Subject: small actuator for a ventilation flap

Hello,

We build home ventilation units and need a miniature 12 V DC linear actuator to open and close the air flap. We expect to take 100,000 a year.

It sits between two clevises with parallel 4 mm pins. The pins are 85 mm apart with the flap shut and 115 mm with it open; the seal forgives 2 mm either way at each end. The rear clevis suits the small ISO 6432 eye and is 8.1 to 8.5 mm wide inside. The front one is 6.2 to 6.6 mm. The cheeks of both reach 3.5 mm past the pin's centre. The body lies in a channel 22 mm wide and 17 mm high, the height being along the pins. It hangs on a light lever, so please stay under 40 g.

The flap needs 50 N in push and in pull, along the rod, and must stay put against 50 N with the power off. Without load, a full stroke should take no more than 2.5 seconds. It never runs more than one minute in twenty.

Our controller has two wires per flap and only swaps their polarity. It leaves the supply on, so the actuator must stop itself at both ends and start again on reversal. A channel gives 0.5 A, with short peaks of 1.2 A.

The unit works from -5 to +45 °C and sees some spray: IP43, please.

We are aiming at 6 euros ex works. The maker we have in mind builds small drives. It has moulding, pressing, turning, milling and assembly lines, and regular suppliers for castings, forgings, extrusions, sintered and hobbed gears, rubber, springs, circuit boards, plating and catalogue parts.

Regards

## Design

**What the flap asks of the drive**

I design for 60 N in push, pull and hold, a fifth above the 50 N asked. The hard cases are full thrust at 12 V, holding without power, and fitting a 30 mm stroke into 85 mm between pins.

**Decisions**

1. **Motor, gears and screw in one line.** Beside the guide, the motor (10 mm across its flats), two 1.2 mm walls and a 12 mm guide would add up to 24.4 mm, and the channel gives 22. In line, the case is 19.5 x 15 mm. The length from pin to pin is then 4.5 to the case, 31.75 for motor, gears and bearing, 1.5 of overrun, 3 for the slider, 38.75 of rod and 5.5 to the front pin: 85 mm.

2. **A single-start screw holds the load.** A rack would need a brake. A 2 mm lead on the same screw has a lead angle of 12 degrees and would run back, since greased friction, 0.1 at its lowest, holds up to about 7. A 6-32 UNC thread (3.505 x 0.794 mm, pitch diameter 2.99) has atan(0.794 / (π x 2.99)) = 4.8 degrees.

3. **27 to 1 in three equal stages.** With thread friction of 0.15, 60 N takes 60 x 1.49 x tan(14.7°) = 23.5 N mm at the screw. With 0.9 efficiency a stage, the motor gives 23.5 / (27 x 0.73) = 1.2 N mm. The N20-size motor is rated at 1.4 N mm and 0.44 A for 2 minutes in 20. Two stages (9 to 1) would ask 3.2 N mm of it; four (81 to 1) would take 6 s a stroke. At 27 to 1 the rod runs at 30,000 / 27 x 0.794 / 60 = 14.7 mm/s.

4. **Steel gears on a triangle.** Pairs of 9 and 27 teeth at module 0.25 have centres of 4.5 mm. Two pins and the main axis form an even triangle, so the last wheel is back on the axis and the gearbox is 7.3 mm deep. The last mesh carries 23.5 / 3.375 = 7 N on 1.2 mm of face, roughly 7 / (1.2 x 0.25 x 0.3) = 78 MPa at the tooth root. That is too much for acetal, so the gears are 42CrMo4.

5. **Thrust stays out of the gears.** A 623 ball bearing (3 x 10 x 4) sits between a collar and a clip on the screw. In push the collar loads it, in pull the clip. Its outer ring lies between ribs of both shells, which end in the rear eye. The eye's cored root has about 35 mm², so 60 N gives 1.7 MPa.

6. **The screw sets the rod, and the rod the tube.** When closed, the screw's end lies inside the front eye's stud. That stud has a 4 mm bore to clear the 3.5 mm thread, and so becomes M7. A 9 mm rod leaves 1 mm of wall outside it. Rod, running play, bush and tube wall then make 12 mm across the tube's flats; the limit circuit beside the rod makes it 16 mm the other way. The flats keep slider and nut from turning.

7. **One circuit board stops the rod at both ends.** Two limit switches would also need diodes, plus more wires and mountings, and the price speaks against them. Instead a 0.8 mm FR4 board lies along the tube, and a wiper on the slider bridges its two tracks. At each end the wiper reaches a short track behind a diode, which blocks the running current and passes the reversed one. Hard stops follow 1.5 mm later, inside the seal's 2 mm: a shell rib behind, the cap in front.

8. **Two moulded half shells.** They let the drive and its wires be laid in from the side. The case has some 3,250 mm² of surface; at 1.2 mm that is 3.9 cm³, or 26 g in zinc and 5 g in PA6-GF30. Zinc would break the 40 g limit.

**How the pieces are made at 100,000 a year**

- Shells and rod eye (PA6-GF30), cap, studs and slider (acetal), grommet (TPE): injection moulding. The shells' walls have 0.5 degrees of draft, and their holes lie along the pull. The slider is moulded over the nut.
- Guide tube (6063-T6): extruded with the board's groove, sawn, cross-drilled, broached so that slider and cap fit closely, anodised.
- Push rod (6061-T6): drawn tube, sawn, tapped at one end and bored at the other.
- Gears: metal injection moulding, which forms wheel and pinion in one piece; a hob would have no run-out at the wheel. All but the motor pinion are hardened.
- Lead screw (stainless 304): headed, thread rolled, gearbox end turned.
- Nut (brass C360): turned. Plates (C260): stamped, with the gear pins' holes shaved. Posts (C260): headed.
- Wiper (stainless 301): stamped full hard, gold on nickel. The board's sliding tracks need hard gold from an outside plater.
- Bought: motor, bearing, clip, gear pins, screws and leads.

**Order of assembly**

1. Press the pinion on the motor shaft. Fit posts and gear pins to the rear plate and screw it to the motor.
2. Put bearing (with retaining compound) and clip on the lead screw, then the front plate, and press on the output wheel.
3. Stack first gear, middle plate and second gear; press on the front plate and grease the gears.
4. Stake the wiper to the slider. Screw the eye into the rod with thread locker, press the rod on the nut with the pin hole square to the slider's flats, and run the nut onto the screw.
5. Press the cap into the tube and weld in its two studs. Slide the tube over the rod, then the board into its groove from the rear.
6. Solder the wires, thread on the grommet, lay all in the lower shell, glue the leads to its wall and close with four screws.
7. Test stroke, cut-offs, restart, current and thrust.

**Check against the brief**

- Pin centres 85 and 115 mm, within 2: met as drawn. The cut-offs lie there and the hard stops at 83.5 and 116.5. Coasting is estimated at up to 0.8 mm. The pins' play adds up to 0.2 mm, which leaves 0.3 mm at the hard stops for the pieces' tolerances; these have still to be added up.
- Clevises: met as drawn. The eyes are 8 and 6 mm thick with 4.2 mm holes. The narrowest rear clevis leaves only 0.1 mm in all, so the closed eye's thickness is to be gauged. The cheeks clear the case by 1 mm, and the cap by 0.5 mm at the rear hard stop.
- Channel 22 x 17 mm: met, 19.5 x 15.
- Under 40 g: estimated at 34 g without the resistor named below, to be weighed with it.
- 50 N push and pull: the motor meets it by calculation, as 60 N takes 1.2 of its 1.4 N mm. The press fit between rod and nut, which carries the pull, is to be tested.
- 50 N hold: met by lead angle; to be tested under vibration.
- Stroke within 2.5 s: 2.0 s at the motor's unloaded speed; to be tested with gear drag and the series resistor, which takes 1 V of the 12 for each 0.1 A.
- One minute in twenty: met, the motor is rated for two.
- Self-stopping and restart: provided by the diodes, to be tested.
- 0.5 A: met by calculation, since the torque is below that of the 0.44 A rating. Starting peak from rest estimated at 0.94 A against 1.2, to be tested. Missed if the polarity is swapped in mid-stroke: the motor's own voltage then adds to the supply, and the peak nears 2 x 0.94 = 1.9 A. Before release, one lead must therefore get a sealed 10 ohm resistor outside the case, which the model that follows doesn't have yet; the peak is then 24 / (12 / 0.94 + 10) = 1.05 A. Its place on the lead, its fixing and a sleeve that bears its heat, 0.44² x 10 = 1.9 W at the motor's rated current, have still to be worked out. The thrust remains, as 0.44 A then takes about 0.44 x 22.8 = 10 V of the 12, but the rod runs slower: reversal peak, thrust with a warm winding, heat and stroke time are to be tested with it.
- -5 to +45 °C: to be tested, above all with cold grease.
- IP43: to be tested. The seam is lapped along 20 mm of each long wall and has no gasket, and the rod runs in its bush with 0.05 mm of play a side and no seal. If water reaches the board or motor, seam, bush and the gap round the tube in the case's nose must be sealed.
- 6 euros: not costed; all pieces and the assembly must be priced before release. The moulded case, moulded gears and single limit board serve it.

Weak spots I accept:

- At full stroke, slider and cap guide the rod over only 11.75 mm, so with 0.05 mm of play a side the eye rocks about 0.35 mm each way. A longer base would need more than 85 mm closed.
- Side load at the open tip should stay under an estimated 15 N, because of a knit line at the root of the nose.
- The end positions cannot be adjusted.
- A worn unit is replaced whole.

design.py (build123d, millimetres) builds the pieces and their assembly, and ends with product, the parts list, where each made piece names the folder of its shop programs. Its other words: bodies: what moves as one, the first standing still; joins: how the copies of a body hold; joints: a tree, each at 0 in the pose drawn; after: joints that move first; stops: copies that meet at the end of a range; couples: gears, screws, belts and cables; order: each copy with the way it comes from, and how far; show: about six seconds of the product at work; stands: false if it is held, hung or bolted down; mounted: what a wall, door or bench holds; along: threaded on before the wire is fixed; carries: the load of its use; yearly: how many are made in a year; spec: the ratings, loads, sizes and flows of such a product; harnesses: wires and cables with their ends, holds and runs, cut to length; tolerances: datums, sizes and fits that matter, by piece.

FILE: design.py
"""Miniature DC linear actuator: 12 V, 30 mm stroke, 60 N, 15 mm/s unloaded, 10% duty."""

from math import acos, cos, degrees, pi, radians, sin, tan

from build123d import *


# Case; x runs along the rod from the case's rear face
CASE_L, CASE_H, NOSE_W = 39, 15, 18
BULGE, BULGE_L = 1.5, 29.5  # the wire channel on the near side
FAR_Y, NEAR_Y, AXIS_Z = NOSE_W / 2, -NOSE_W / 2 - BULGE, CASE_H / 2
CASE_W, MIDDLE_Y = FAR_Y - NEAR_Y, (FAR_Y + NEAR_Y) / 2
CORNER_R, NOSE_R, EDGE_R, DRAFT = 1, 0.6, 0.3, 0.5
EYE_W, EYE_T, EYE_X, PIN_HOLE = 9, 8, -4.5, 4.2  # rear eye as ISO 6432, size 10; both eyes swing on pins of 4
SCREW_EDGE, RECESS_D, RECESS_H = 1.6, 3.6, 1.2
CASE_SCREWS = [(x, y) for x in (SCREW_EDGE, BULGE_L - SCREW_EDGE) for y in (NEAR_Y + SCREW_EDGE, FAR_Y - SCREW_EDGE)]
WALL, RIB, ROOT_R = 1.2, 1.2, 0.3
FIT, PLAY, RUN = 0.05, 0.1, 0.15  # close fits, moulded seats, room round extrusion and board
BOSS_R, PAD_T, CLEAR_D, PILOT_D, PILOT_H, CORE_W = 1.5, 0.8, 1.6, 1.1, 6, 1
LIP_W, LIP_H, LIP_L = 0.5, 0.6, 20  # lapped seam
THRUST_D, LEDGE = 7.6, 0.7  # bearing ribs
WINDOW_H, CHEEK_W, CHEEK_GAP = 6.6, 1, 3.4  # the wires' way, and the cheeks between it and the motor
CRUSH, CRUSH_L, PINCH = 0.05, 0.8, 0.03  # ribs that grip the tube's corners and the motor's flats

# Guide tube, cap, rod and rod eye
TUBE_W, TUBE_H, TUBE_END, CAP_T = 16, 12, 73, 2
STUD_D, STUD_EDGE = 3, 3
ROD_D, ROD_EDGE = 9, 0.2
TIP_W, TIP_T, TIP_L, TIP_R, TIP_HOLE, TIP_CROWN = 8.8, 6, 10, 1.5, 5.5, 12
STROKE, SHOWN = 30, 27  # between the two cut-offs; how far the rod stands out
OVERRUN = 1.5  # from each cut-off to its hard stop; the rod coasts 0.8
TUBE_L, TUBE_WALL, BROACH = 41, 0.8, 0.2  # the bore is broached, so that slider and cap fit closely
POCKET_L, STUD_PILOT, CAP_PRESS, LEAD_IN = 1, 2.2, 0.01, 0.2
GATE_ROOM, DIMPLE_D = 0.6, 1.4  # the gates of slider and studs lie back from tube and rod
DIMPLE_AT = ROD_D / 2 + GATE_ROOM + TUBE_WALL - TUBE_H / 2  # its floor, from the stud's shoulder
ROD_BORE, ROD_THREAD, ROD_PITCH, ROD_TAP, TIP_STUD, TIP_BORE = 6, 7, 1, 13.5, 12, 4  # ISO M7
ROD_SEAT, ROD_SEAT_L, ROD_PRESS = 6.5, 7.5, 0.03  # the rod is pressed on the nut

# Motor (N20) and gearbox; heights count from the motor's face
MOTOR_X, MOTOR_D, MOTOR_FLATS, MOTOR_L = 18, 12, 10, 15
MOTOR_BOSS, SHAFT_D, SHAFT_L, MOTOR_PITCH, MOTOR_SCREW, TAG_Y = 4, 1, 2.3, 9, 1.6, 4
MOTOR_SCREW_L, MOTOR_SCREW_HEAD, HEAD_RIM = 2.5, 2.4, 0.1  # instrument screw with the small head of JCIS 10-70
MODULE, PINION_Z, WHEEL_Z, SHIFT, BACKLASH = 0.25, 9, 27, 0.4, 0.05  # three stages, 27 : 1
WHEEL_T, MOTOR_PINION_L, SEAT_D, PRESS = 1.2, 1.4, 2, 0.02
HUB_D, HUB_L = 5, 0.2  # the gears' smooth thrust faces
PLATE_T, PLATE_W, PLATE_H, PLATE_OFFSET, PLATE_R = 0.8, 10.6, 12, 0.3, 2
MIDDLE_AT, FRONT_AT, NOTCH_R = 2.5, 6.5, 0.8
POST_D, TENON_D, SINK_D = 2.6, 1.5, 2.1
GEAR_PIN_D, GEAR_PIN_L, PIN_SEAT, PIN_SLIP = 1, 7, 0.985, 1.03
PIN_POSITION = 0.04  # position zone of the pins' holes, shaved in one setting
POSTS = [(-3, 4), (-3, -4)]
MOTOR_SCREWS = [(0, MOTOR_PITCH / 2), (0, -MOTOR_PITCH / 2)]
CENTRES, PIN_ANGLES = MODULE * (PINION_Z + WHEEL_Z) / 2, (30, -30)  # axis and pins form an even triangle
GEAR_PINS = [(CENTRES * cos(radians(a)), CENTRES * sin(radians(a))) for a in PIN_ANGLES]
NOTCH_AT = (GEAR_PINS[0][0] - PLATE_R, GEAR_PINS[0][1] - PLATE_R)
MESH = [PIN_ANGLES[0] - 120 * k for k in range(3)]  # each pinion turns a tooth to its wheel
GAP = 180 + 180 / WHEEL_Z  # and the wheel a gap to it
GEAR_AT = [PLATE_T + PLAY, MIDDLE_AT + PLATE_T + PLAY]
GEARBOX_L = FRONT_AT + PLATE_T
CRADLES = (7, MOTOR_X - FIT - RIB / 2)  # the front one also stops rear plate and board

# Lead screw (6-32 UNC, lead angle 4.8) and its bearing (ISO 15, 623); places along x
THREAD_D, LEAD, SCREW_END, POINT_D = 3.505, 0.794, 71.5, 2.5
JOURNAL_D, COLLAR_D, COLLAR_L, BLANK_D = 1.5, 4.8, 0.7, THREAD_D - 0.65 * LEAD
BEARING_BORE, BEARING_D, BEARING_W, GLUE_GAP = 3, 10, 4, 0.02
GROOVE_D, GROOVE_W, CLIP_T = 2.3, 0.65, 0.6  # DIN 6799
SCREW_X, SEAT_X, SHOULDER_X = MOTOR_X + MIDDLE_AT + PLAY, MOTOR_X + 5.1, MOTOR_X + 6.3
BULKHEAD_X = MOTOR_X + GEARBOX_L + FIT
BEARING_X = BULKHEAD_X + RIB
STOP_X = BEARING_X + BEARING_W + RIB  # the rib that is the rear hard stop
TUBE_X = TUBE_END - TUBE_L

# Nut, slider and wiper
NUT_L, NUT_TAP, NUT_BORE, NUT_HEAD, NUT_HEAD_D, NUT_SINK = 10, 5.5, 4, 1.4, 7.5, 0.5
SLIDER_L, SLIDER_FACE, PEG_D, PEG_HEAD, PEG_H, PEG_AT, PEG_PITCH = 3, 4.6, 0.9, 1.5, 0.3, 0.9, 2.2
WIPER_T, WIPER_W, FINGER_W, WIPER_BASE, WIPER_TIP, WIPER_R = 0.12, 4.2, 1.25, 0.9, 0.8, 0.5
WIPER_HEEL, WIPER_RISE, WIPER_DROP, WIPER_PRELOAD = 0.9, 7.5, 40, 8  # free, the fingers stand 8 degrees (0.85) higher
SPIGOT_L = TUBE_END - STOP_X - STROKE - 2 * OVERRUN - SLIDER_L  # its end is the front hard stop
ROD_L = TUBE_END + CAP_T - OVERRUN - STOP_X - SLIDER_L
SLIDER_X = STOP_X + OVERRUN + SHOWN

# Limit board, in the tube's groove
BOARD_T, BOARD_W, BOARD_HEAD, BOARD_FACE = 0.8, 6, 10, 5.5
GROOVE_LIP, GROOVE_MOUTH = 0.7, 5
PAD_X, LEAD_PAD, MOTOR_PAD = 1.5, 0.85, 2.6  # solder pads on its head
BOARD_X = MOTOR_X + FIT
BOARD_L = TUBE_END + POCKET_L / 2 - BOARD_X
BEND_R = WIPER_R + WIPER_T / 2
FINGER_L = (BOARD_FACE - SLIDER_FACE - WIPER_T - 2 * BEND_R * (1 - cos(radians(WIPER_RISE)))) / sin(radians(WIPER_RISE))
CONTACT_AT = PEG_AT + WIPER_BASE + 2 * BEND_R * sin(radians(WIPER_RISE)) + FINGER_L * cos(radians(WIPER_RISE))

# Grommet and leads
LEAD_Y, LEAD_D = -6.1, 1.4
FLANGE_W, FLANGE_H, FLANGE_T, SLEEVE_L = 3.8, 5.6, 1, 1
NECK_W, NECK_H, BEAD_T, SQUEEZE = 2.6, 4.4, 0.8, 0.4

BASE = (Align.CENTER, Align.CENTER, Align.MIN)


def flatted(d, across):
    """A circle with two flats."""
    with BuildSketch() as section:
        Circle(d / 2)
        Rectangle(d, across, mode=Mode.INTERSECT)
    return section.sketch


def turned(*outline):
    """A solid of revolution about z from (diameter, z) corners."""
    with BuildPart() as part:
        with BuildSketch(Plane.XZ):
            Polygon(*[(d / 2, z) for d, z in outline], align=None)
        revolve(axis=Axis.Z)
    return part.part


def teeth(count, shift, backlash=0):
    """A 20 degree involute gear with a tooth on +x."""
    pitch_r, pressure = MODULE * count / 2, radians(20)
    base_r, root_r, tip_r = pitch_r * cos(pressure), pitch_r + MODULE * (shift - 1.25), pitch_r + MODULE * (shift + 1)
    half = (MODULE * (pi / 2 + 2 * shift * tan(pressure)) - backlash) / (2 * pitch_r) + tan(pressure) - pressure
    start_r = max(base_r, root_r)
    radii = [start_r + (tip_r - start_r) * k / 4 for k in range(5)]
    flank = [Vector(r, 0).rotate(Axis.Z, degrees(tan(a := acos(base_r / r)) - a - half)) for r in radii]
    other = [Vector(p.X, -p.Y) for p in flank]
    with BuildSketch() as tooth:
        with BuildLine():
            Spline(flank)
            RadiusArc(flank[-1], other[-1], -tip_r)
            Spline(other)
            Polyline(other[0], (0, 0), flank[0])
        make_face()
    with BuildSketch() as gear:
        Circle(root_r)
        with PolarLocations(0, count):
            add(tooth.sketch)
    return gear.sketch


def case_plan():
    with BuildSketch() as plan:
        Polygon((0, NEAR_Y), (BULGE_L, NEAR_Y), (BULGE_L, -FAR_Y), (CASE_L, -FAR_Y), (CASE_L, FAR_Y), (0, FAR_Y), align=None)
        fillet([v for v in plan.vertices() if v.X < 1 or v.Y < -FAR_Y - 1], CORNER_R)
        fillet(plan.vertices().group_by(Axis.X)[-1], NOSE_R)
    return plan.sketch


def shell_outside():
    """One half of the case, solid, standing on the seam."""
    with BuildPart() as half:
        extrude(case_plan(), amount=AXIS_Z, taper=DRAFT)
        fillet(half.edges().group_by(Axis.Z)[-1], EDGE_R)
        with BuildSketch():
            SlotCenterPoint((0, 0), (EYE_X, 0), EYE_W)
        extrude(amount=EYE_T / 2, taper=DRAFT)
        fillet(half.edges(Select.NEW).filter_by(Axis.Y).group_by(Axis.Z)[-1], ROOT_R)
        with Locations((EYE_X, 0)):
            Cylinder(PIN_HOLE / 2, EYE_T, mode=Mode.SUBTRACT)
    return half.part


def screw_recesses():
    """The four recesses, open to the sides of the case."""
    with BuildPart() as recesses:
        with BuildSketch(Plane.XY.offset(AXIS_Z - RECESS_H)):
            with Locations([(x, y + RECESS_D / 2 * (1 if y > 0 else -1)) for x, y in CASE_SCREWS]):
                SlotCenterToCenter(RECESS_D, RECESS_D, rotation=90)
        extrude(amount=RECESS_H)
    return recesses.part


def shell_bays():
    """The room between the ribs: motor, gearbox, bearing, and the cored corners of the nose."""
    with BuildPart() as bays:
        with BuildSketch() as plan:
            with Locations((BEARING_X + BEARING_W / 2, MIDDLE_Y)):  # between the front bosses
                Rectangle(BEARING_W - 2 * LEDGE, CASE_W - 2 * (SCREW_EDGE + BOSS_R))
            with Locations(((WALL + BULKHEAD_X) / 2, MIDDLE_Y)):
                Rectangle(BULKHEAD_X - WALL, CASE_W - 2 * WALL)
            with Locations(CASE_SCREWS[:2]):
                Circle(BOSS_R, mode=Mode.SUBTRACT)
            with Locations(((STOP_X + CASE_L - WALL) / 2, 0)):
                Rectangle(CASE_L - WALL - STOP_X, NOSE_W - 2 * WALL)
                Rectangle(CASE_L - WALL - STOP_X, NOSE_W / 2, mode=Mode.SUBTRACT)
            with Locations((BULGE_L, FAR_Y - WALL)):  # against a sink mark in front of the far boss
                Rectangle(STOP_X - RIB / 2 - BULGE_L, CORE_W, align=(Align.MIN, Align.MAX))
            with Locations([(x, 0) for x in CRADLES]):
                Rectangle(RIB, 2 * NOSE_W, mode=Mode.SUBTRACT)
            fillet(plan.vertices(), ROOT_R + 0.1)
        extrude(amount=AXIS_Z - WALL, taper=DRAFT)
        fillet(bays.edges().group_by(Axis.Z)[-1], ROOT_R)
    return bays.part


def shell_half():
    """What both shells share: bays, motor cradles, bearing seat, tube seat and grommet notch."""
    with BuildPart() as half:
        add(shell_outside())
        add(shell_bays(), mode=Mode.SUBTRACT)
        with BuildSketch():  # the eye's root is cored out
            Rectangle(2 * WALL + 0.2, EYE_W - 2 * WALL)
        extrude(amount=EYE_T / 2 - WALL, mode=Mode.SUBTRACT)
        with BuildSketch(Plane.YZ.offset(CRADLES[0] - RIB)):  # motor cradles, wire windows
            add(flatted(MOTOR_D + 2 * FIT, MOTOR_FLATS - 2 * PINCH), rotation=90)
            Rectangle(MOTOR_FLATS / 2 + CHEEK_W, CHEEK_GAP, align=(Align.MAX, Align.CENTER))
            with Locations((-MOTOR_FLATS / 2 - CHEEK_W, 0)):
                Rectangle(-NEAR_Y - WALL - PLAY - MOTOR_FLATS / 2 - CHEEK_W, WINDOW_H, align=(Align.MAX, Align.CENTER))
        extrude(amount=CRADLES[1] - CRADLES[0] + 2 * RIB, mode=Mode.SUBTRACT)
        with BuildSketch(Plane.YZ.offset(BULKHEAD_X - RIB)):  # way for screw and board
            Circle(THRUST_D / 2)
            Rectangle(BOARD_FACE + BOARD_T + RUN, BOARD_W + 2 * RUN, align=(Align.MAX, Align.CENTER))
        extrude(amount=STOP_X - BULKHEAD_X + RIB, mode=Mode.SUBTRACT)
        with BuildSketch(Plane.YZ.offset(BEARING_X - FIT)):  # bearing seat
            Circle(BEARING_D / 2)
        extrude(amount=BEARING_W + 2 * FIT, mode=Mode.SUBTRACT)
        with BuildSketch(Plane.YZ.offset(STOP_X)):  # tube seat
            add(flatted(TUBE_W + 2 * RUN, TUBE_H + 2 * RUN))
        extrude(amount=CASE_L - STOP_X, mode=Mode.SUBTRACT)
        for start, end in ((STOP_X, TUBE_X + CRUSH_L), (CASE_L - WALL, CASE_L - WALL + CRUSH_L)):
            with BuildSketch(Plane.YZ.offset(start)):  # crush ribs across its corners wedge the tube both ways
                Rectangle(NOSE_W - WALL, AXIS_Z - WALL / 2, align=(Align.CENTER, Align.MIN))
                Rectangle(TUBE_W - 2 * CRUSH, TUBE_W - 2 * CRUSH, rotation=45, mode=Mode.SUBTRACT)
            extrude(amount=end - start)
        with BuildSketch(Plane.XY.offset(TUBE_H / 2 + RUN)):  # hollow peg in the tube's hole, clear of the slider
            with Locations((TUBE_X + STUD_EDGE, 0)):
                Circle(STUD_D / 2 - FIT)
                Circle(PILOT_D / 2, mode=Mode.SUBTRACT)
        extrude(amount=FIT - RUN - TUBE_WALL)
        with Locations((WALL / 2, LEAD_Y)):  # the notch squeezes the grommet onto the leads
            Box(WALL + 2 * BEAD_T, NECK_W - SQUEEZE / 2, NECK_H - SQUEEZE, mode=Mode.SUBTRACT)
    return half.part


def lap(play):
    """The inner halves of the two long walls."""
    with BuildSketch() as strips:
        with Locations((BULGE_L / 2, FAR_Y - WALL + LIP_W / 2), (BULGE_L / 2, NEAR_Y + WALL - LIP_W / 2)):
            Rectangle(LIP_L + 2 * play, LIP_W + 2 * play)
    return strips.sketch


def make_upper_shell():
    with BuildPart() as shell:
        add(shell_half())
        with BuildSketch(Plane.XY.offset(AXIS_Z - WALL - PAD_T)):  # the wall follows the recesses
            with Locations(CASE_SCREWS):
                Circle(RECESS_D / 2 + PAD_T)
            add(offset(case_plan(), -EDGE_R, mode=Mode.PRIVATE), mode=Mode.INTERSECT)
        extrude(amount=PAD_T)
        add(screw_recesses(), mode=Mode.SUBTRACT)
        with Locations(CASE_SCREWS):
            Cylinder(CLEAR_D / 2, CASE_H, mode=Mode.SUBTRACT)
        extrude(lap(PLAY), amount=LIP_H + PLAY, mode=Mode.SUBTRACT)
    return shell.part


def make_lower_shell():
    with BuildPart() as shell:
        add(shell_half().mirror(Plane.XY))
        with Locations(CASE_SCREWS):
            Hole(PILOT_D / 2, PILOT_H)
        extrude(lap(0), amount=LIP_H)
    return shell.part


def tube_room(play):
    """The tube's inside without the board's groove, less play a side."""
    with BuildSketch() as room:
        add(flatted(TUBE_W - 2 * TUBE_WALL - 2 * play, TUBE_H - 2 * TUBE_WALL - 2 * play))
        split(bisect_by=Plane.YZ.offset(2 * PLAY + GROOVE_LIP - BOARD_FACE + play))
    return room.sketch


def tube_section(stock=0):
    with BuildSketch() as groove:
        Rectangle(TUBE_W, GROOVE_MOUTH, align=(Align.MAX, Align.CENTER))
        Circle(TUBE_W / 2 - TUBE_WALL - BROACH, mode=Mode.INTERSECT)
        with Locations((PLAY - BOARD_FACE - BOARD_T / 2, 0)):  # the wiper keeps the board against the groove's back
            Rectangle(BOARD_T + 2 * PLAY, BOARD_W + 2 * RUN)
    with BuildSketch() as section:
        add(flatted(TUBE_W, TUBE_H))
        fillet(section.vertices(), NOSE_R)
        add([tube_room(stock), groove.sketch], mode=Mode.SUBTRACT)
    return section.sketch


def make_guide_tube():
    with BuildPart() as tube:
        extrude(tube_section(), amount=TUBE_L)
        with Locations(Plane.XZ):
            with Locations((0, STUD_EDGE), (0, TUBE_L - STUD_EDGE)):
                Hole(STUD_D / 2)
    return tube.part


def cap_pocket():
    """Room in the flange for the ends of wiper and board."""
    with BuildPart() as pocket:
        with BuildSketch():
            Rectangle(BOARD_FACE, GROOVE_MOUTH, align=(Align.MAX, Align.CENTER))
            with Locations((-BOARD_FACE - BOARD_T / 2, 0)):
                Rectangle(BOARD_T + 2 * RUN, BOARD_W + 2 * RUN)
        extrude(amount=POCKET_L)
    return pocket.part


def bush_bore():
    """Straight, with a lead-in at the mouth."""
    bore = ROD_D + 2 * FIT
    return turned((0, -SPIGOT_L), (bore, -SPIGOT_L), (bore, CAP_T - LEAD_IN), (bore + 2 * LEAD_IN, CAP_T), (0, CAP_T))


def make_front_cap():
    with BuildPart() as cap:
        with BuildSketch() as flange:
            add(flatted(TUBE_W, TUBE_H))
            fillet(flange.vertices(), NOSE_R)
        extrude(amount=CAP_T)
        fillet(cap.edges().group_by(Axis.Z)[-1], EDGE_R)
        extrude(tube_room(-CAP_PRESS), amount=SPIGOT_L, dir=(0, 0, -1))
        chamfer(cap.edges().group_by(Axis.Z)[0], LEAD_IN)
        with BuildSketch():  # way for the wiper
            Rectangle(TUBE_W / 2, GROOVE_MOUTH, align=(Align.MAX, Align.CENTER))
        extrude(amount=-SPIGOT_L, taper=-DRAFT, mode=Mode.SUBTRACT)
        add([cap_pocket(), bush_bore()], mode=Mode.SUBTRACT)
        with Locations(Plane.XZ):
            with Locations((0, -STUD_EDGE)):
                Hole(STUD_PILOT / 2)
    return cap.part


def make_cap_stud():
    """Goes in from outside and is welded to the cap; its head fills the tube's hole, and a dimple in its pilot takes the gate."""
    pilot_l = TUBE_H / 2 - TUBE_WALL - ROD_D / 2 - FIT - RUN
    return turned(
        (0, DIMPLE_AT), (DIMPLE_D - 2 * LEAD_IN, DIMPLE_AT), (DIMPLE_D, -pilot_l), (STUD_PILOT, -pilot_l),
        (STUD_PILOT, 0), (STUD_D, 0), (STUD_D, TUBE_WALL), (0, TUBE_WALL))


def make_push_rod():
    with BuildPart() as rod:
        Cylinder(ROD_D / 2, ROD_L, align=BASE)
        chamfer(rod.edges().filter_by(GeomType.CIRCLE), ROD_EDGE)
        Hole(ROD_BORE / 2)
        Cylinder(ROD_SEAT / 2, ROD_SEAT_L, align=BASE, mode=Mode.SUBTRACT)
        with Locations((0, 0, ROD_L)):
            Hole(ROD_THREAD / 2, ROD_TAP)
    return rod.part


def make_rod_eye():
    """Lies along x, with its shoulder at x = 0."""
    with BuildPart() as eye:
        with BuildSketch(Plane.YZ) as section:
            add(flatted(TIP_W, TIP_T))
            fillet(section.vertices(), TIP_R)
        extrude(amount=TIP_L)
        with Locations((TIP_L - TIP_CROWN, 0)):
            Sphere(TIP_CROWN, rotation=(0, 0, 180), mode=Mode.INTERSECT)
        fillet(eye.faces().filter_by(GeomType.SPHERE).edges(), NOSE_R)
        with BuildSketch(Plane.YZ):
            Circle(ROD_THREAD / 2)
        extrude(amount=-TIP_STUD)
        with BuildSketch(Plane.YZ):  # room for the lead screw's end
            Circle(TIP_BORE / 2)
        extrude(amount=-TIP_STUD, taper=-DRAFT, mode=Mode.SUBTRACT)
        with Locations((TIP_HOLE, 0)):
            Hole(PIN_HOLE / 2)
    return eye.part


def make_grommet():
    with BuildPart() as grommet:
        with Locations((-LEAD_Y - EYE_W / 2 - FLANGE_W / 2, 0, -FLANGE_T)):
            Box(FLANGE_W, FLANGE_H, FLANGE_T, align=BASE)
        Box(NECK_W, NECK_H, WALL, align=BASE)
        with Locations((0, 0, WALL)):
            Box(NECK_W, FLANGE_H, BEAD_T, align=BASE)
        with BuildSketch(Plane.XY.offset(-FLANGE_T)):
            SlotCenterToCenter(LEAD_D, NECK_W + 0.2, rotation=90)
        extrude(amount=-SLEEVE_L)
        with BuildSketch():
            SlotCenterToCenter(LEAD_D, LEAD_D, rotation=90)
        extrude(amount=CASE_H, both=True, mode=Mode.SUBTRACT)
    return grommet.part


# Holes of the gearbox plates: (diameter, places)
REAR_HOLES = [(MOTOR_BOSS + FIT, [(0, 0)]), (MOTOR_SCREW + PLAY, MOTOR_SCREWS), (TENON_D, POSTS), (PIN_SEAT, GEAR_PINS)]
MIDDLE_HOLES = [(SEAT_D, POSTS), (JOURNAL_D, [(0, 0)]), (PIN_SLIP, GEAR_PINS[1:])]
FRONT_HOLES = [(BEARING_BORE, [(0, 0)]), (TENON_D, POSTS), (PIN_SLIP, GEAR_PINS)]


def plate(holes):
    with BuildPart() as part:
        with BuildSketch():
            with Locations((PLATE_OFFSET, 0)):
                RectangleRounded(PLATE_W, PLATE_H, PLATE_R)
            for d, places in holes:
                with Locations(places):
                    Circle(d / 2, mode=Mode.SUBTRACT)
        extrude(amount=PLATE_T)
    return part.part


def make_rear_plate():
    with BuildPart() as rear:
        add(plate(REAR_HOLES))
        with Locations([Location(p, (180, 0, 0)) for p in POSTS]):
            CounterSinkHole(TENON_D / 2, SINK_D / 2, PLATE_T, 90)
        with Locations([(x, y, PLATE_T) for x, y in MOTOR_SCREWS]):  # sunk heads, which the first wheel passes
            CounterSinkHole((MOTOR_SCREW + PLAY) / 2, MOTOR_SCREW_HEAD / 2, PLATE_T, 90)
    return rear.part


def make_middle_plate():
    with BuildPart() as middle:
        add(plate(MIDDLE_HOLES))
        with BuildSketch():  # a corner is left out for the first pinion
            with Locations(NOTCH_AT):
                RectangleRounded(PLATE_W, PLATE_H, PLATE_R, align=Align.MIN)
        extrude(amount=PLATE_T, mode=Mode.SUBTRACT)
        upright = middle.edges().filter_by(Axis.Z)
        fillet([upright.group_by(Axis.X)[-1].sort_by(Axis.Y)[-1], upright.group_by(Axis.Y)[-1].sort_by(Axis.X)[-1]], NOTCH_R)
    return middle.part


def make_front_plate():
    return plate(FRONT_HOLES)


# (diameter, z) from the rear shoulder on; middle and front plate sit on knurled lands, against shoulders
POST_BODY = [
    (TENON_D, PLATE_T), (POST_D, PLATE_T), (POST_D, MIDDLE_AT), (SEAT_D + PRESS, MIDDLE_AT), (SEAT_D + PRESS, MIDDLE_AT + PLATE_T),
    (SEAT_D - PLAY, MIDDLE_AT + 1), (SEAT_D - PLAY, FRONT_AT), (TENON_D + PRESS, FRONT_AT), (TENON_D + PRESS, GEARBOX_L - RUN),
    (TENON_D - RUN, GEARBOX_L), (0, GEARBOX_L)]


def make_post():
    """The rear end is staked flush into its plate's countersink."""
    return turned((0, 0), (SINK_D, 0), (TENON_D, (SINK_D - TENON_D) / 2), *POST_BODY)


def make_motor_pinion(bore=PIN_SEAT):
    with BuildPart() as pinion:
        extrude(teeth(PINION_Z, SHIFT), amount=MOTOR_PINION_L)
        Hole(bore / 2)
    return pinion.part


def compound_gear(length, ring):
    """Hub, wheel and pinion in one piece; the ring is a smooth thrust face in front of the wheel."""
    with BuildPart() as gear:
        Cylinder(HUB_D / 2, HUB_L, align=BASE)
        with BuildSketch(Plane.XY.offset(HUB_L)):
            add(teeth(WHEEL_Z, -SHIFT, BACKLASH), rotation=MESH[0] - MESH[1] + GAP)
        extrude(amount=WHEEL_T)
        if ring:
            with Locations((0, 0, HUB_L + WHEEL_T)):
                Cylinder(HUB_D / 2, PLAY, align=BASE)
        with BuildSketch(Plane.XY.offset(HUB_L + WHEEL_T)):
            add(teeth(PINION_Z, SHIFT))
        extrude(amount=length - HUB_L - WHEEL_T)
        Hole((GEAR_PIN_D + FIT) / 2)
    return gear.part


def make_first_gear():
    """Runs between the rear plate and, on its ring, the middle plate."""
    return compound_gear(GEAR_AT[1] + HUB_L + WHEEL_T - GEAR_AT[0], ring=True)


def make_second_gear():
    return compound_gear(FRONT_AT - PLAY - GEAR_AT[1], ring=False)


def make_wheel():
    with BuildPart() as wheel:
        extrude(teeth(WHEEL_Z, -SHIFT, BACKLASH), amount=WHEEL_T)
        Hole(SEAT_D / 2)
    return wheel.part


def make_lead_screw():
    """z = 0 is the shoulder that bears on the bearing; the wheel's seat is knurled."""
    shoulder = BEARING_X + BEARING_W
    tip, seat, journal, end = (x - shoulder for x in (SCREW_X, SEAT_X, SHOULDER_X, SCREW_END))
    groove = -BEARING_W - GROOVE_W
    return turned(
        (0, tip), (JOURNAL_D - FIT - 2 * PLAY, tip), (JOURNAL_D - FIT, tip + PLAY), (JOURNAL_D - FIT, seat), (SEAT_D + PRESS, seat), (SEAT_D + PRESS, journal),
        (BEARING_BORE - FIT, journal), (BEARING_BORE - FIT, groove), (GROOVE_D, groove), (GROOVE_D, -BEARING_W),
        (BEARING_BORE - GLUE_GAP, -BEARING_W), (BEARING_BORE - GLUE_GAP, 0), (COLLAR_D, 0), (COLLAR_D, COLLAR_L), (BLANK_D, COLLAR_L),
        (BLANK_D, COLLAR_L + LEAD / 2), (THREAD_D, COLLAR_L + LEAD), (THREAD_D, end - LEAD), (POINT_D, end), (0, end))


def make_drive_nut():
    """The knurled head lies in the slider; the mould shuts on the plain shank, which then takes the rod."""
    shank = ROD_SEAT + ROD_PRESS
    return turned(
        (THREAD_D, NUT_SINK), (THREAD_D + 2 * NUT_SINK, 0), (NUT_HEAD_D, 0), (NUT_HEAD_D, NUT_HEAD), (shank, NUT_HEAD),
        (shank, NUT_L - NUT_SINK), (shank - 2 * LEAD_IN, NUT_L), (NUT_BORE, NUT_L), (NUT_BORE, NUT_TAP), (THREAD_D, NUT_TAP))


def make_slider(staked=True):
    """Fills the tube's bore, and so guides the rod and keeps the nut from turning; two pegs are staked over the wiper."""
    with BuildPart() as slider:
        extrude(tube_room(FIT), amount=SLIDER_L)
        split(bisect_by=Plane.YZ.offset(TUBE_W / 2 - TUBE_WALL - FIT - GATE_ROOM), keep=Keep.BOTTOM)  # flat for the gate
        chamfer(slider.edges().group_by(Axis.Z)[-1], LEAD_IN)
        Box(SLIDER_FACE, WIPER_W, SLIDER_L - LEAD_IN, align=(Align.MAX, Align.CENTER, Align.MIN))
        Hole((ROD_SEAT + ROD_PRESS) / 2)
        Hole(NUT_HEAD_D / 2, NUT_HEAD)
        with Locations(Location((-SLIDER_FACE, 0, PEG_AT), (0, -90, 0))):
            with GridLocations(0, PEG_PITCH, 1, 2):
                Cylinder(PEG_D / 2, WIPER_T, align=BASE)
                with Locations((0, 0, WIPER_T)):
                    head_d = PEG_HEAD if staked else PEG_D
                    Cylinder(head_d / 2, PEG_H * (PEG_HEAD / head_d) ** 2, align=BASE)
    return slider.part


def make_wiper():
    """Two sprung fingers that bridge the board's tracks; the pegs stand at x = 0."""
    with BuildPart() as wiper:
        with BuildLine(Plane.XZ):
            base = Line((-WIPER_HEEL, WIPER_T / 2), (WIPER_BASE, WIPER_T / 2))
            root = JernArc(base @ 1, base % 1, BEND_R, WIPER_RISE)
            finger = PolarLine(root @ 1, FINGER_L, WIPER_RISE)
            crest = JernArc(finger @ 1, finger % 1, BEND_R, -WIPER_RISE - WIPER_DROP)
            PolarLine(crest @ 1, WIPER_TIP, -WIPER_DROP)
        with BuildSketch(Plane.YZ.offset(-WIPER_HEEL)):
            Rectangle(WIPER_W, WIPER_T, align=(Align.CENTER, Align.MIN))
        sweep()
        with BuildSketch():
            with Locations((WIPER_BASE + FINGER_L, 0)):
                SlotOverall(2 * FINGER_L + 1, WIPER_W - 2 * FINGER_W)
            with GridLocations(0, PEG_PITCH, 1, 2):
                Circle(PEG_D / 2)
        extrude(amount=2, mode=Mode.SUBTRACT)
    return wiper.part


def board_outline():
    head = GEARBOX_L - 2 * PLAY
    side = [(0, BOARD_HEAD / 2), (head, BOARD_HEAD / 2), (head, BOARD_W / 2), (BOARD_L, BOARD_W / 2)]
    with BuildSketch() as outline:
        Polygon(*[(x, -y) for x, y in side], *reversed(side), align=None)
        fillet(outline.vertices(), 0.5)
    return outline.sketch


def make_limit_board():
    """Tracks underneath; diodes, suppressors and wire pads on top of its head."""
    with BuildPart() as board:
        extrude(board_outline(), amount=BOARD_T)
    return board.part


def make_motor():
    with BuildPart() as motor:
        with BuildSketch():
            add(flatted(MOTOR_D, MOTOR_FLATS), rotation=90)
        extrude(amount=-MOTOR_L)
        Cylinder(MOTOR_BOSS / 2, 0.7, align=BASE)
        with Locations((0, 0, -MOTOR_L)):
            Cylinder(2.5, 1.6)
            with GridLocations(0, 2 * TAG_Y, 1, 2):  # solder tags
                Box(1.5, 0.3, 2.8)
        with Locations(MOTOR_SCREWS):
            Hole(MOTOR_SCREW / 2, MOTOR_SCREW_L)
        Hole(SHAFT_D / 2 + 0.02, MOTOR_L - 1)
    return motor.part


def make_motor_shaft():
    return turned((0, 1 - MOTOR_L), (SHAFT_D, 1 - MOTOR_L), (SHAFT_D, SHAFT_L), (0, SHAFT_L))


def cross_recess(width, depth):
    with BuildPart() as recess:
        for turn in (0, 90):
            Box(width, width / 6, depth, rotation=(0, 0, turn), align=(Align.CENTER, Align.CENTER, Align.MAX))
        Cone(width / 5, width / 2, depth, align=(Align.CENTER, Align.CENTER, Align.MAX), mode=Mode.INTERSECT)
    return recess.part


def make_motor_screw():
    with BuildPart() as screw:
        head = HEAD_RIM + (MOTOR_SCREW_HEAD - MOTOR_SCREW) / 2
        add(turned((0, -MOTOR_SCREW_L), (MOTOR_SCREW, -MOTOR_SCREW_L), (MOTOR_SCREW, -head), (MOTOR_SCREW_HEAD, -HEAD_RIM), (MOTOR_SCREW_HEAD, 0), (0, 0)))
        add(cross_recess(1.4, 0.6), mode=Mode.SUBTRACT)
    return screw.part


def make_case_screw():
    with BuildPart() as screw:
        add(turned((0, -10), (0.3, -10), (1.4, -8.9), (1.4, 0), (2.66, 0), (2.66, 1.16), (0, 1.16)))
        fillet(screw.edges().group_by(Axis.Z)[-1], 0.5)
        with Locations((0, 0, 1.16)):
            add(cross_recess(1.8, 0.8), mode=Mode.SUBTRACT)
    return screw.part


def make_gear_pin():
    with BuildPart() as pin:
        Cylinder(GEAR_PIN_D / 2, GEAR_PIN_L, align=BASE)
        chamfer(pin.edges().filter_by(GeomType.CIRCLE), 0.1)
    return pin.part


def make_bearing_inner():
    return turned((BEARING_BORE, 0), (5.2, 0), (5.2, BEARING_W), (BEARING_BORE, BEARING_W))


def make_bearing_outer():
    return turned((8, 0), (BEARING_D, 0), (BEARING_D, BEARING_W), (8, BEARING_W), (8, 3.7), (5.3, 3.7), (5.3, 0.3), (8, 0.3))


def make_clip():
    with BuildPart() as clip:
        with BuildSketch():
            Circle(3)
            Circle(GROOVE_D / 2, mode=Mode.SUBTRACT)
            Rectangle(3, 1.94, align=(Align.MIN, Align.CENTER), mode=Mode.SUBTRACT)
        extrude(amount=CLIP_T)
    return clip.part


def along(x, at=(0, 0), turn=0):
    """Lays a piece's z along the rod's way, at (y, z) from the rod's axis."""
    return Location(Plane.YZ.offset(x)) * Location((at[0], at[1] + AXIS_Z, 0), (0, 0, turn))


def beside(x, face):
    """Lays a flat piece along the near wall, its top outward."""
    return Location((x, -face, AXIS_Z), (90, 0, 0))


ROD_X = SLIDER_X + SLIDER_L

if __name__ == "__main__":
    post, gear_pin = make_post(), make_gear_pin()
    stud, case_screw, motor_screw = make_cap_stud(), make_case_screw(), make_motor_screw()
    assembly = Compound(children=[
        Location((0, 0, AXIS_Z)) * make_lower_shell(),  # Lower shell-1
        Location((0, 0, AXIS_Z)) * make_upper_shell(),  # Upper shell-1
        *[Location((x, y, CASE_H - RECESS_H)) * case_screw for x, y in CASE_SCREWS],  # Case screw
        along(0, (LEAD_Y, 0)) * make_grommet(),  # Grommet-1
        along(MOTOR_X) * make_motor(),  # Motor-1
        along(MOTOR_X) * make_motor_shaft(),  # Motor shaft-1
        along(MOTOR_X + SHAFT_L - MOTOR_PINION_L, turn=MESH[0]) * make_motor_pinion(),  # Motor pinion-1
        along(MOTOR_X) * make_rear_plate(),  # Rear plate-1
        along(MOTOR_X + MIDDLE_AT) * make_middle_plate(),  # Middle plate-1
        along(MOTOR_X + FRONT_AT) * make_front_plate(),  # Front plate-1
        *[along(MOTOR_X + PLATE_T + HEAD_RIM, at) * motor_screw for at in MOTOR_SCREWS],  # Motor screw
        *[along(MOTOR_X, at) * post for at in POSTS],  # Post
        *[along(MOTOR_X + PLAY, at) * gear_pin for at in GEAR_PINS],  # Gear pin
        along(MOTOR_X + GEAR_AT[0], GEAR_PINS[0], MESH[1]) * make_first_gear(),  # First gear-1
        along(MOTOR_X + GEAR_AT[1], GEAR_PINS[1], MESH[2]) * make_second_gear(),  # Second gear-1
        along(SHOULDER_X - WHEEL_T, turn=MESH[2] + GAP) * make_wheel(),  # Wheel-1
        along(BEARING_X + BEARING_W) * make_lead_screw(),  # Lead screw-1
        along(BEARING_X) * make_bearing_inner(),  # Bearing inner ring-1
        along(BEARING_X) * make_bearing_outer(),  # Bearing outer ring-1
        along(BEARING_X - CLIP_T) * make_clip(),  # Clip-1
        along(TUBE_X) * make_guide_tube(),  # Guide tube-1
        along(TUBE_END) * make_front_cap(),  # Front cap-1
        *[Location((TUBE_END - STUD_EDGE, 0, AXIS_Z), (turn, 0, 0)) * Pos(Z=TUBE_H / 2 - TUBE_WALL) * stud for turn in (0, 180)],  # Cap stud
        beside(BOARD_X, BOARD_FACE) * make_limit_board(),  # Limit board-1
        along(SLIDER_X) * make_drive_nut(),  # Drive nut-1
        along(SLIDER_X) * make_slider(),  # Slider-1
        beside(SLIDER_X + PEG_AT, SLIDER_FACE) * make_wiper(),  # Wiper-1
        along(ROD_X) * make_push_rod(),  # Push rod-1
        Location((ROD_X + ROD_L, 0, AXIS_Z)) * make_rod_eye(),  # Rod eye-1
    ])

X, BACK, UP = [1, 0, 0], [-1, 0, 0], [0, 0, 1]
STAGE = -PINION_Z / WHEEL_Z
TURN_PER_MM = -360 / LEAD / STAGE**3  # degrees of the motor
RANGE = [-SHOWN - OVERRUN, STROKE - SHOWN + OVERRUN]
AMPS, TORQUE = 0.44, 1.4  # the motor's rating (N mm), for 2 minutes in 20
MOTOR = f"DC motor N20 12 V {AMPS} A 30000 rpm"  # unloaded: 1110 rpm at the screw, 14.7 mm/s
THRUST_AMPS = 0.39  # full thrust takes 23.5 N mm at the screw and 1.2 at the motor
THRUST = 60  # N in push, pull and hold; the thread locks itself. Gears, thread and tracks are greased


def made(name, material, finish, **more):
    return {name: {"folder": name.lower().replace(" ", "_"), "material": material, "finish": finish, **more}}


def thread(male, d, pitch, start, end, axis=2):
    return {"male": male, "d": d, "pitch": pitch, "from": [start * (k == axis) for k in range(3)], "to": [end * (k == axis) for k in range(3)]}


def spindle(name, body, at=(0, 0)):
    return {"name": name, "type": "hinge", "on": "frame", "moves": body, "at": [MOTOR_X, at[0], AXIS_Z + at[1]], "axis": X}


def put(copies, way, travel):
    return {"put": copies.split(", "), "from": way, "travel": travel}


def pin_holes(d, places):
    return {"features": [{"at": [x, y, PLATE_T / 2], "d": d, "size": "H7", "position": PIN_POSITION} for x, y in places]}


def motor_wire(net, pad, side, colour):
    tag = [MOTOR_X - MOTOR_L - 1, -0.75, AXIS_Z + side * TAG_Y]
    return {"name": f"Motor wire {colour}", "after": "Limit board-1",
            "ends": {"board": {"board": "Limit board-1", "ref": pad, "out": BACK}, "motor": {"on": "Motor-1", "by": "solder", "at": tag, "out": [0, -1, 0]}},
            "runs": [["board", 20, [CRADLES[0], LEAD_Y - 0.6, AXIS_Z + side * MOTOR_PAD], "motor"]],
            "wires": [[net, "board.1", "motor.1", f"AWG30 {colour}", AMPS]]}


product = {
    "name": "Miniature DC linear actuator",
    "yearly": 100000,
    "pieces": {
        **made("Lower shell", "PA6-GF30", "black plastic"),
        **made("Upper shell", "PA6-GF30", "black plastic"),
        **made("Grommet", "TPE", "black rubber"),
        **made("Guide tube", "aluminium 6063-T6", "aluminium"),
        **made("Front cap", "acetal (POM)", "black plastic"),
        **made("Cap stud", "acetal (POM)", "black plastic"),
        **made("Push rod", "aluminium 6061-T6", "aluminium", threads=[thread(False, ROD_THREAD, ROD_PITCH, ROD_L, ROD_L - ROD_TAP)]),
        **made("Rod eye", "PA6-GF30", "black plastic", threads=[thread(True, ROD_THREAD, ROD_PITCH, 0, -TIP_STUD, axis=0)]),
        **made("Rear plate", "brass C260", "brass"),
        **made("Middle plate", "brass C260", "brass"),
        **made("Front plate", "brass C260", "brass"),
        **made("Post", "brass C260", "brass", set=True),
        **made("Motor pinion", "alloy steel 42CrMo4", "steel"),
        **made("First gear", "alloy steel 42CrMo4", "steel"),
        **made("Second gear", "alloy steel 42CrMo4", "steel"),
        **made("Wheel", "alloy steel 42CrMo4", "steel"),
        **made("Lead screw", "stainless steel 304", "stainless steel", threads=[thread(True, THREAD_D, LEAD, COLLAR_L + LEAD, SCREW_END - LEAD - BEARING_X - BEARING_W)]),
        **made("Drive nut", "brass C360", "brass", threads=[thread(False, THREAD_D, LEAD, 0, NUT_TAP)]),
        **made("Slider", "acetal (POM)", "white plastic", set=True),
        **made("Wiper", "stainless spring steel 301", "gold", flexible=True),
        **made("Limit board", "FR4", "green"),
        "Motor": {"bought": MOTOR, "finish": "zinc steel", "grams": 5, "threads": [{"male": False, "d": MOTOR_SCREW, "pitch": 0.35, "from": [x, y, 0], "to": [x, y, -MOTOR_SCREW_L]} for x, y in MOTOR_SCREWS]},
        "Motor shaft": {"bought": MOTOR, "finish": "steel", "grams": 0.1},
        "Motor screw": {"bought": "countersunk micro screw M1.6x2.5, cross recess, locking patch", "finish": "zinc steel", "threads": [thread(True, MOTOR_SCREW, 0.35, -0.5, -MOTOR_SCREW_L)]},
        "Gear pin": {"bought": f"ISO2338 {GEAR_PIN_D}x{GEAR_PIN_L}"},
        "Bearing inner ring": {"bought": "BEARING 623"},
        "Bearing outer ring": {"bought": "BEARING 623"},
        "Clip": {"bought": "DIN6799 2.3"},
        "Case screw": {"bought": "TAPPING 1.4x10"},
    },
    "bodies": {
        "frame": ["Lower shell-1"],
        "rotor": ["Motor shaft-1", "Motor pinion-1"],
        "first gear": ["First gear-1"],
        "second gear": ["Second gear-1"],
        "screw": ["Lead screw-1", "Wheel-1", "Bearing inner ring-1", "Clip-1"],
        "ram": ["Drive nut-1", "Slider-1", "Wiper-1", "Push rod-1", "Rod eye-1"],
    },
    "joins": [
        ["Motor pinion-1", "Motor shaft-1", "press"],
        ["Wheel-1", "Lead screw-1", "press"],
        ["Bearing inner ring-1", "Lead screw-1", "glue"],  # retaining compound, between collar and clip
        *[[f"Post-{n}", f"{side} plate-1", how] for n in (1, 2) for side, how in (("Rear", "stake"), ("Middle", "press"), ("Front", "press"))],
        *[[f"Gear pin-{n}", "Rear plate-1", "press"] for n in (1, 2)],
        ["Slider-1", "Drive nut-1", "overmould"],
        ["Slider-1", "Wiper-1", "stake"],
        ["Rod eye-1", "Push rod-1", "glue"],  # screwed tight to its shoulder, with thread locker
        ["Push rod-1", "Drive nut-1", "press"],  # home to the slider, in a jig that sets the pin hole square to its flats
        ["Front cap-1", "Guide tube-1", "press"],
        *[[f"Cap stud-{n}", "Front cap-1", "weld"] for n in (1, 2)],  # ultrasonic, over a mandrel in the bush
    ],
    "joints": [
        {**spindle("motor", "rotor"), "range": [end * TURN_PER_MM for end in RANGE]},
        spindle("first gear", "first gear", GEAR_PINS[0]),
        spindle("second gear", "second gear", GEAR_PINS[1]),
        spindle("screw", "screw"),
        {"name": "stroke", "type": "slide", "on": "frame", "moves": "ram", "at": [SLIDER_X, 0, AXIS_Z], "axis": X, "range": RANGE},
    ],
    "stops": [  # hard stops; the limit board cuts the current OVERRUN before each
        {"joint": "stroke", "at": RANGE[0], "between": ["Slider-1", "Lower shell-1"]},
        {"joint": "stroke", "at": RANGE[1], "between": ["Slider-1", "Front cap-1"]},
    ],
    "couples": [
        {"follows": "first gear", "drive": "motor", "ratio": STAGE, "between": ["First gear-1", "Motor pinion-1"]},
        {"follows": "second gear", "drive": "first gear", "ratio": STAGE, "between": ["Second gear-1", "First gear-1"]},
        {"follows": "screw", "drive": "second gear", "ratio": STAGE, "between": ["Wheel-1", "Second gear-1"]},
        {"follows": "stroke", "drive": "screw", "ratio": -LEAD / 360, "between": ["Drive nut-1", "Lead screw-1"]},
    ],
    "tolerances": {
        "Rear plate": pin_holes(PIN_SEAT, GEAR_PINS),
        "Middle plate": pin_holes(PIN_SLIP, GEAR_PINS[1:]),
        "Front plate": pin_holes(PIN_SLIP, GEAR_PINS),
    },
    "harnesses": [
        {"name": "Leads", "after": "Limit board-1",
         "ends": {"board": {"board": "Limit board-1", "ref": "J1", "out": BACK},
                  "supply": {"by": "open", "at": [-44, -25.5, 1.5], "out": [0.97, 0.26, 0], "row": [0, 0, -1]}},
         "holds": {"anchor": {"by": "glue", "on": "Lower shell-1", "at": [10, NEAR_Y + WALL + LEAD_D / 2 + PLAY, AXIS_Z], "along": BACK, "row": UP, "after": "Grommet-1"},
                   "grommet": {"by": "Grommet-1", "at": [0, LEAD_Y, AXIS_Z], "along": BACK, "row": UP, "after": "Grommet-1"}},
         "runs": [{"via": ["board", 9, "anchor", 11, "grommet", 49, [-6, -8.5, AXIS_Z], [-13, -15, 6], [-20, -19, 4], [-27, -21, 2], "supply"], "cover": "bonded"}],
         "wires": [["RED", "board.1", "supply.1", "AWG24 red", AMPS], ["BLACK", "board.2", "supply.2", "AWG24 black", AMPS]]},
        motor_wire("COMMON", "J2", -1, "red"),
        motor_wire("BLACK", "J3", 1, "black"),
    ],
    "order": [
        {"group": "frame", "steps": [{"put": ["Rear plate-1"]}, put("Post-1, Post-2", X, 3), put("Gear pin-1, Gear pin-2", X, 3)]},
        {"group": "screw", "steps": [
            {"put": ["Lead screw-1"]},
            put("Bearing inner ring-1, Bearing outer ring-1", BACK, 13),
            put("Clip-1", [0, -1, 0], 6),
            put("Front plate-1", BACK, 8),
            put("Wheel-1", BACK, 6)]},
        {"group": "rod", "steps": [{"put": ["Push rod-1"]}, put("Rod eye-1", X, 14)]},
        # The slider is moulded round the nut, not slid on
        {"group": "ram", "steps": [{"put": ["Drive nut-1"]}, put("Slider-1", X, 11), put("Wiper-1", [0, -1, 0], 3), put("@rod", X, 9)]},
        {"group": "guide", "steps": [{"put": ["Guide tube-1"]}, put("Front cap-1", X, 8), put("Cap stud-1", UP, 3), put("Cap stud-2", [0, 0, -1], 3)]},
        {"group": "drive", "steps": [
            {"put": ["Motor-1", "Motor shaft-1"]},
            put("Motor pinion-1", X, 3),
            put("@frame", X, 4),
            put("Motor screw-1, Motor screw-2", X, 12),
            put("First gear-1", X, 9),
            put("Middle plate-1", X, 8),
            put("Second gear-1", X, 7),
            put("@screw", X, 8),
            put("@ram", X, 12),  # screwed on
            put("@guide", X, 86),  # the wiper's fingers stand free in the empty groove
            put("Limit board-1", BACK, 75)]},  # it rides up the fingers from their roots
        {"put": ["Lower shell-1"]},
        put("@drive", UP, 12),
        put("Grommet-1", UP, 12),  # slid along the leads from their free ends
        put("Upper shell-1", UP, 12),
        put("Case screw-1, Case screw-2, Case screw-3, Case screw-4", UP, 13),
    ],
    "show": [
        {"move": {"motor": -SHOWN * TURN_PER_MM}, "seconds": 1.8, "steady": True},
        {"move": {"motor": (STROKE - SHOWN) * TURN_PER_MM}, "seconds": 2, "steady": True},
        {"move": {"motor": -SHOWN * TURN_PER_MM}, "seconds": 2, "steady": True},
    ],
    "carries": [{"on": ["Rod eye-1"], "newtons": THRUST, "way": BACK}],
    "stands": False,
    "mounted": ["Lower shell-1", "Upper shell-1"],  # each eye swings on a clevis pin
    "spec": {
        "volts": 12, "watts": round(12 * THRUST_AMPS, 1), "ip": 43, "size": [ROD_X + ROD_L + TIP_L - EYE_X + EYE_W / 2, CASE_W, CASE_H],
        "mates": [["Lower shell-1", "mini eye 10", [EYE_X, 0, AXIS_Z - EYE_T / 2], UP]],
        "work": [{"drive": "motor", "by": "motor", "out": "stroke", "travel": STROKE, "newtons": THRUST, "rated": TORQUE}],
        "loads": [{"on": "Rod eye-1", "newtons": THRUST, "way": way, "at": [ROD_X + ROD_L + TIP_HOLE, 0, AXIS_Z]} for way in (X, BACK)],
    },
}
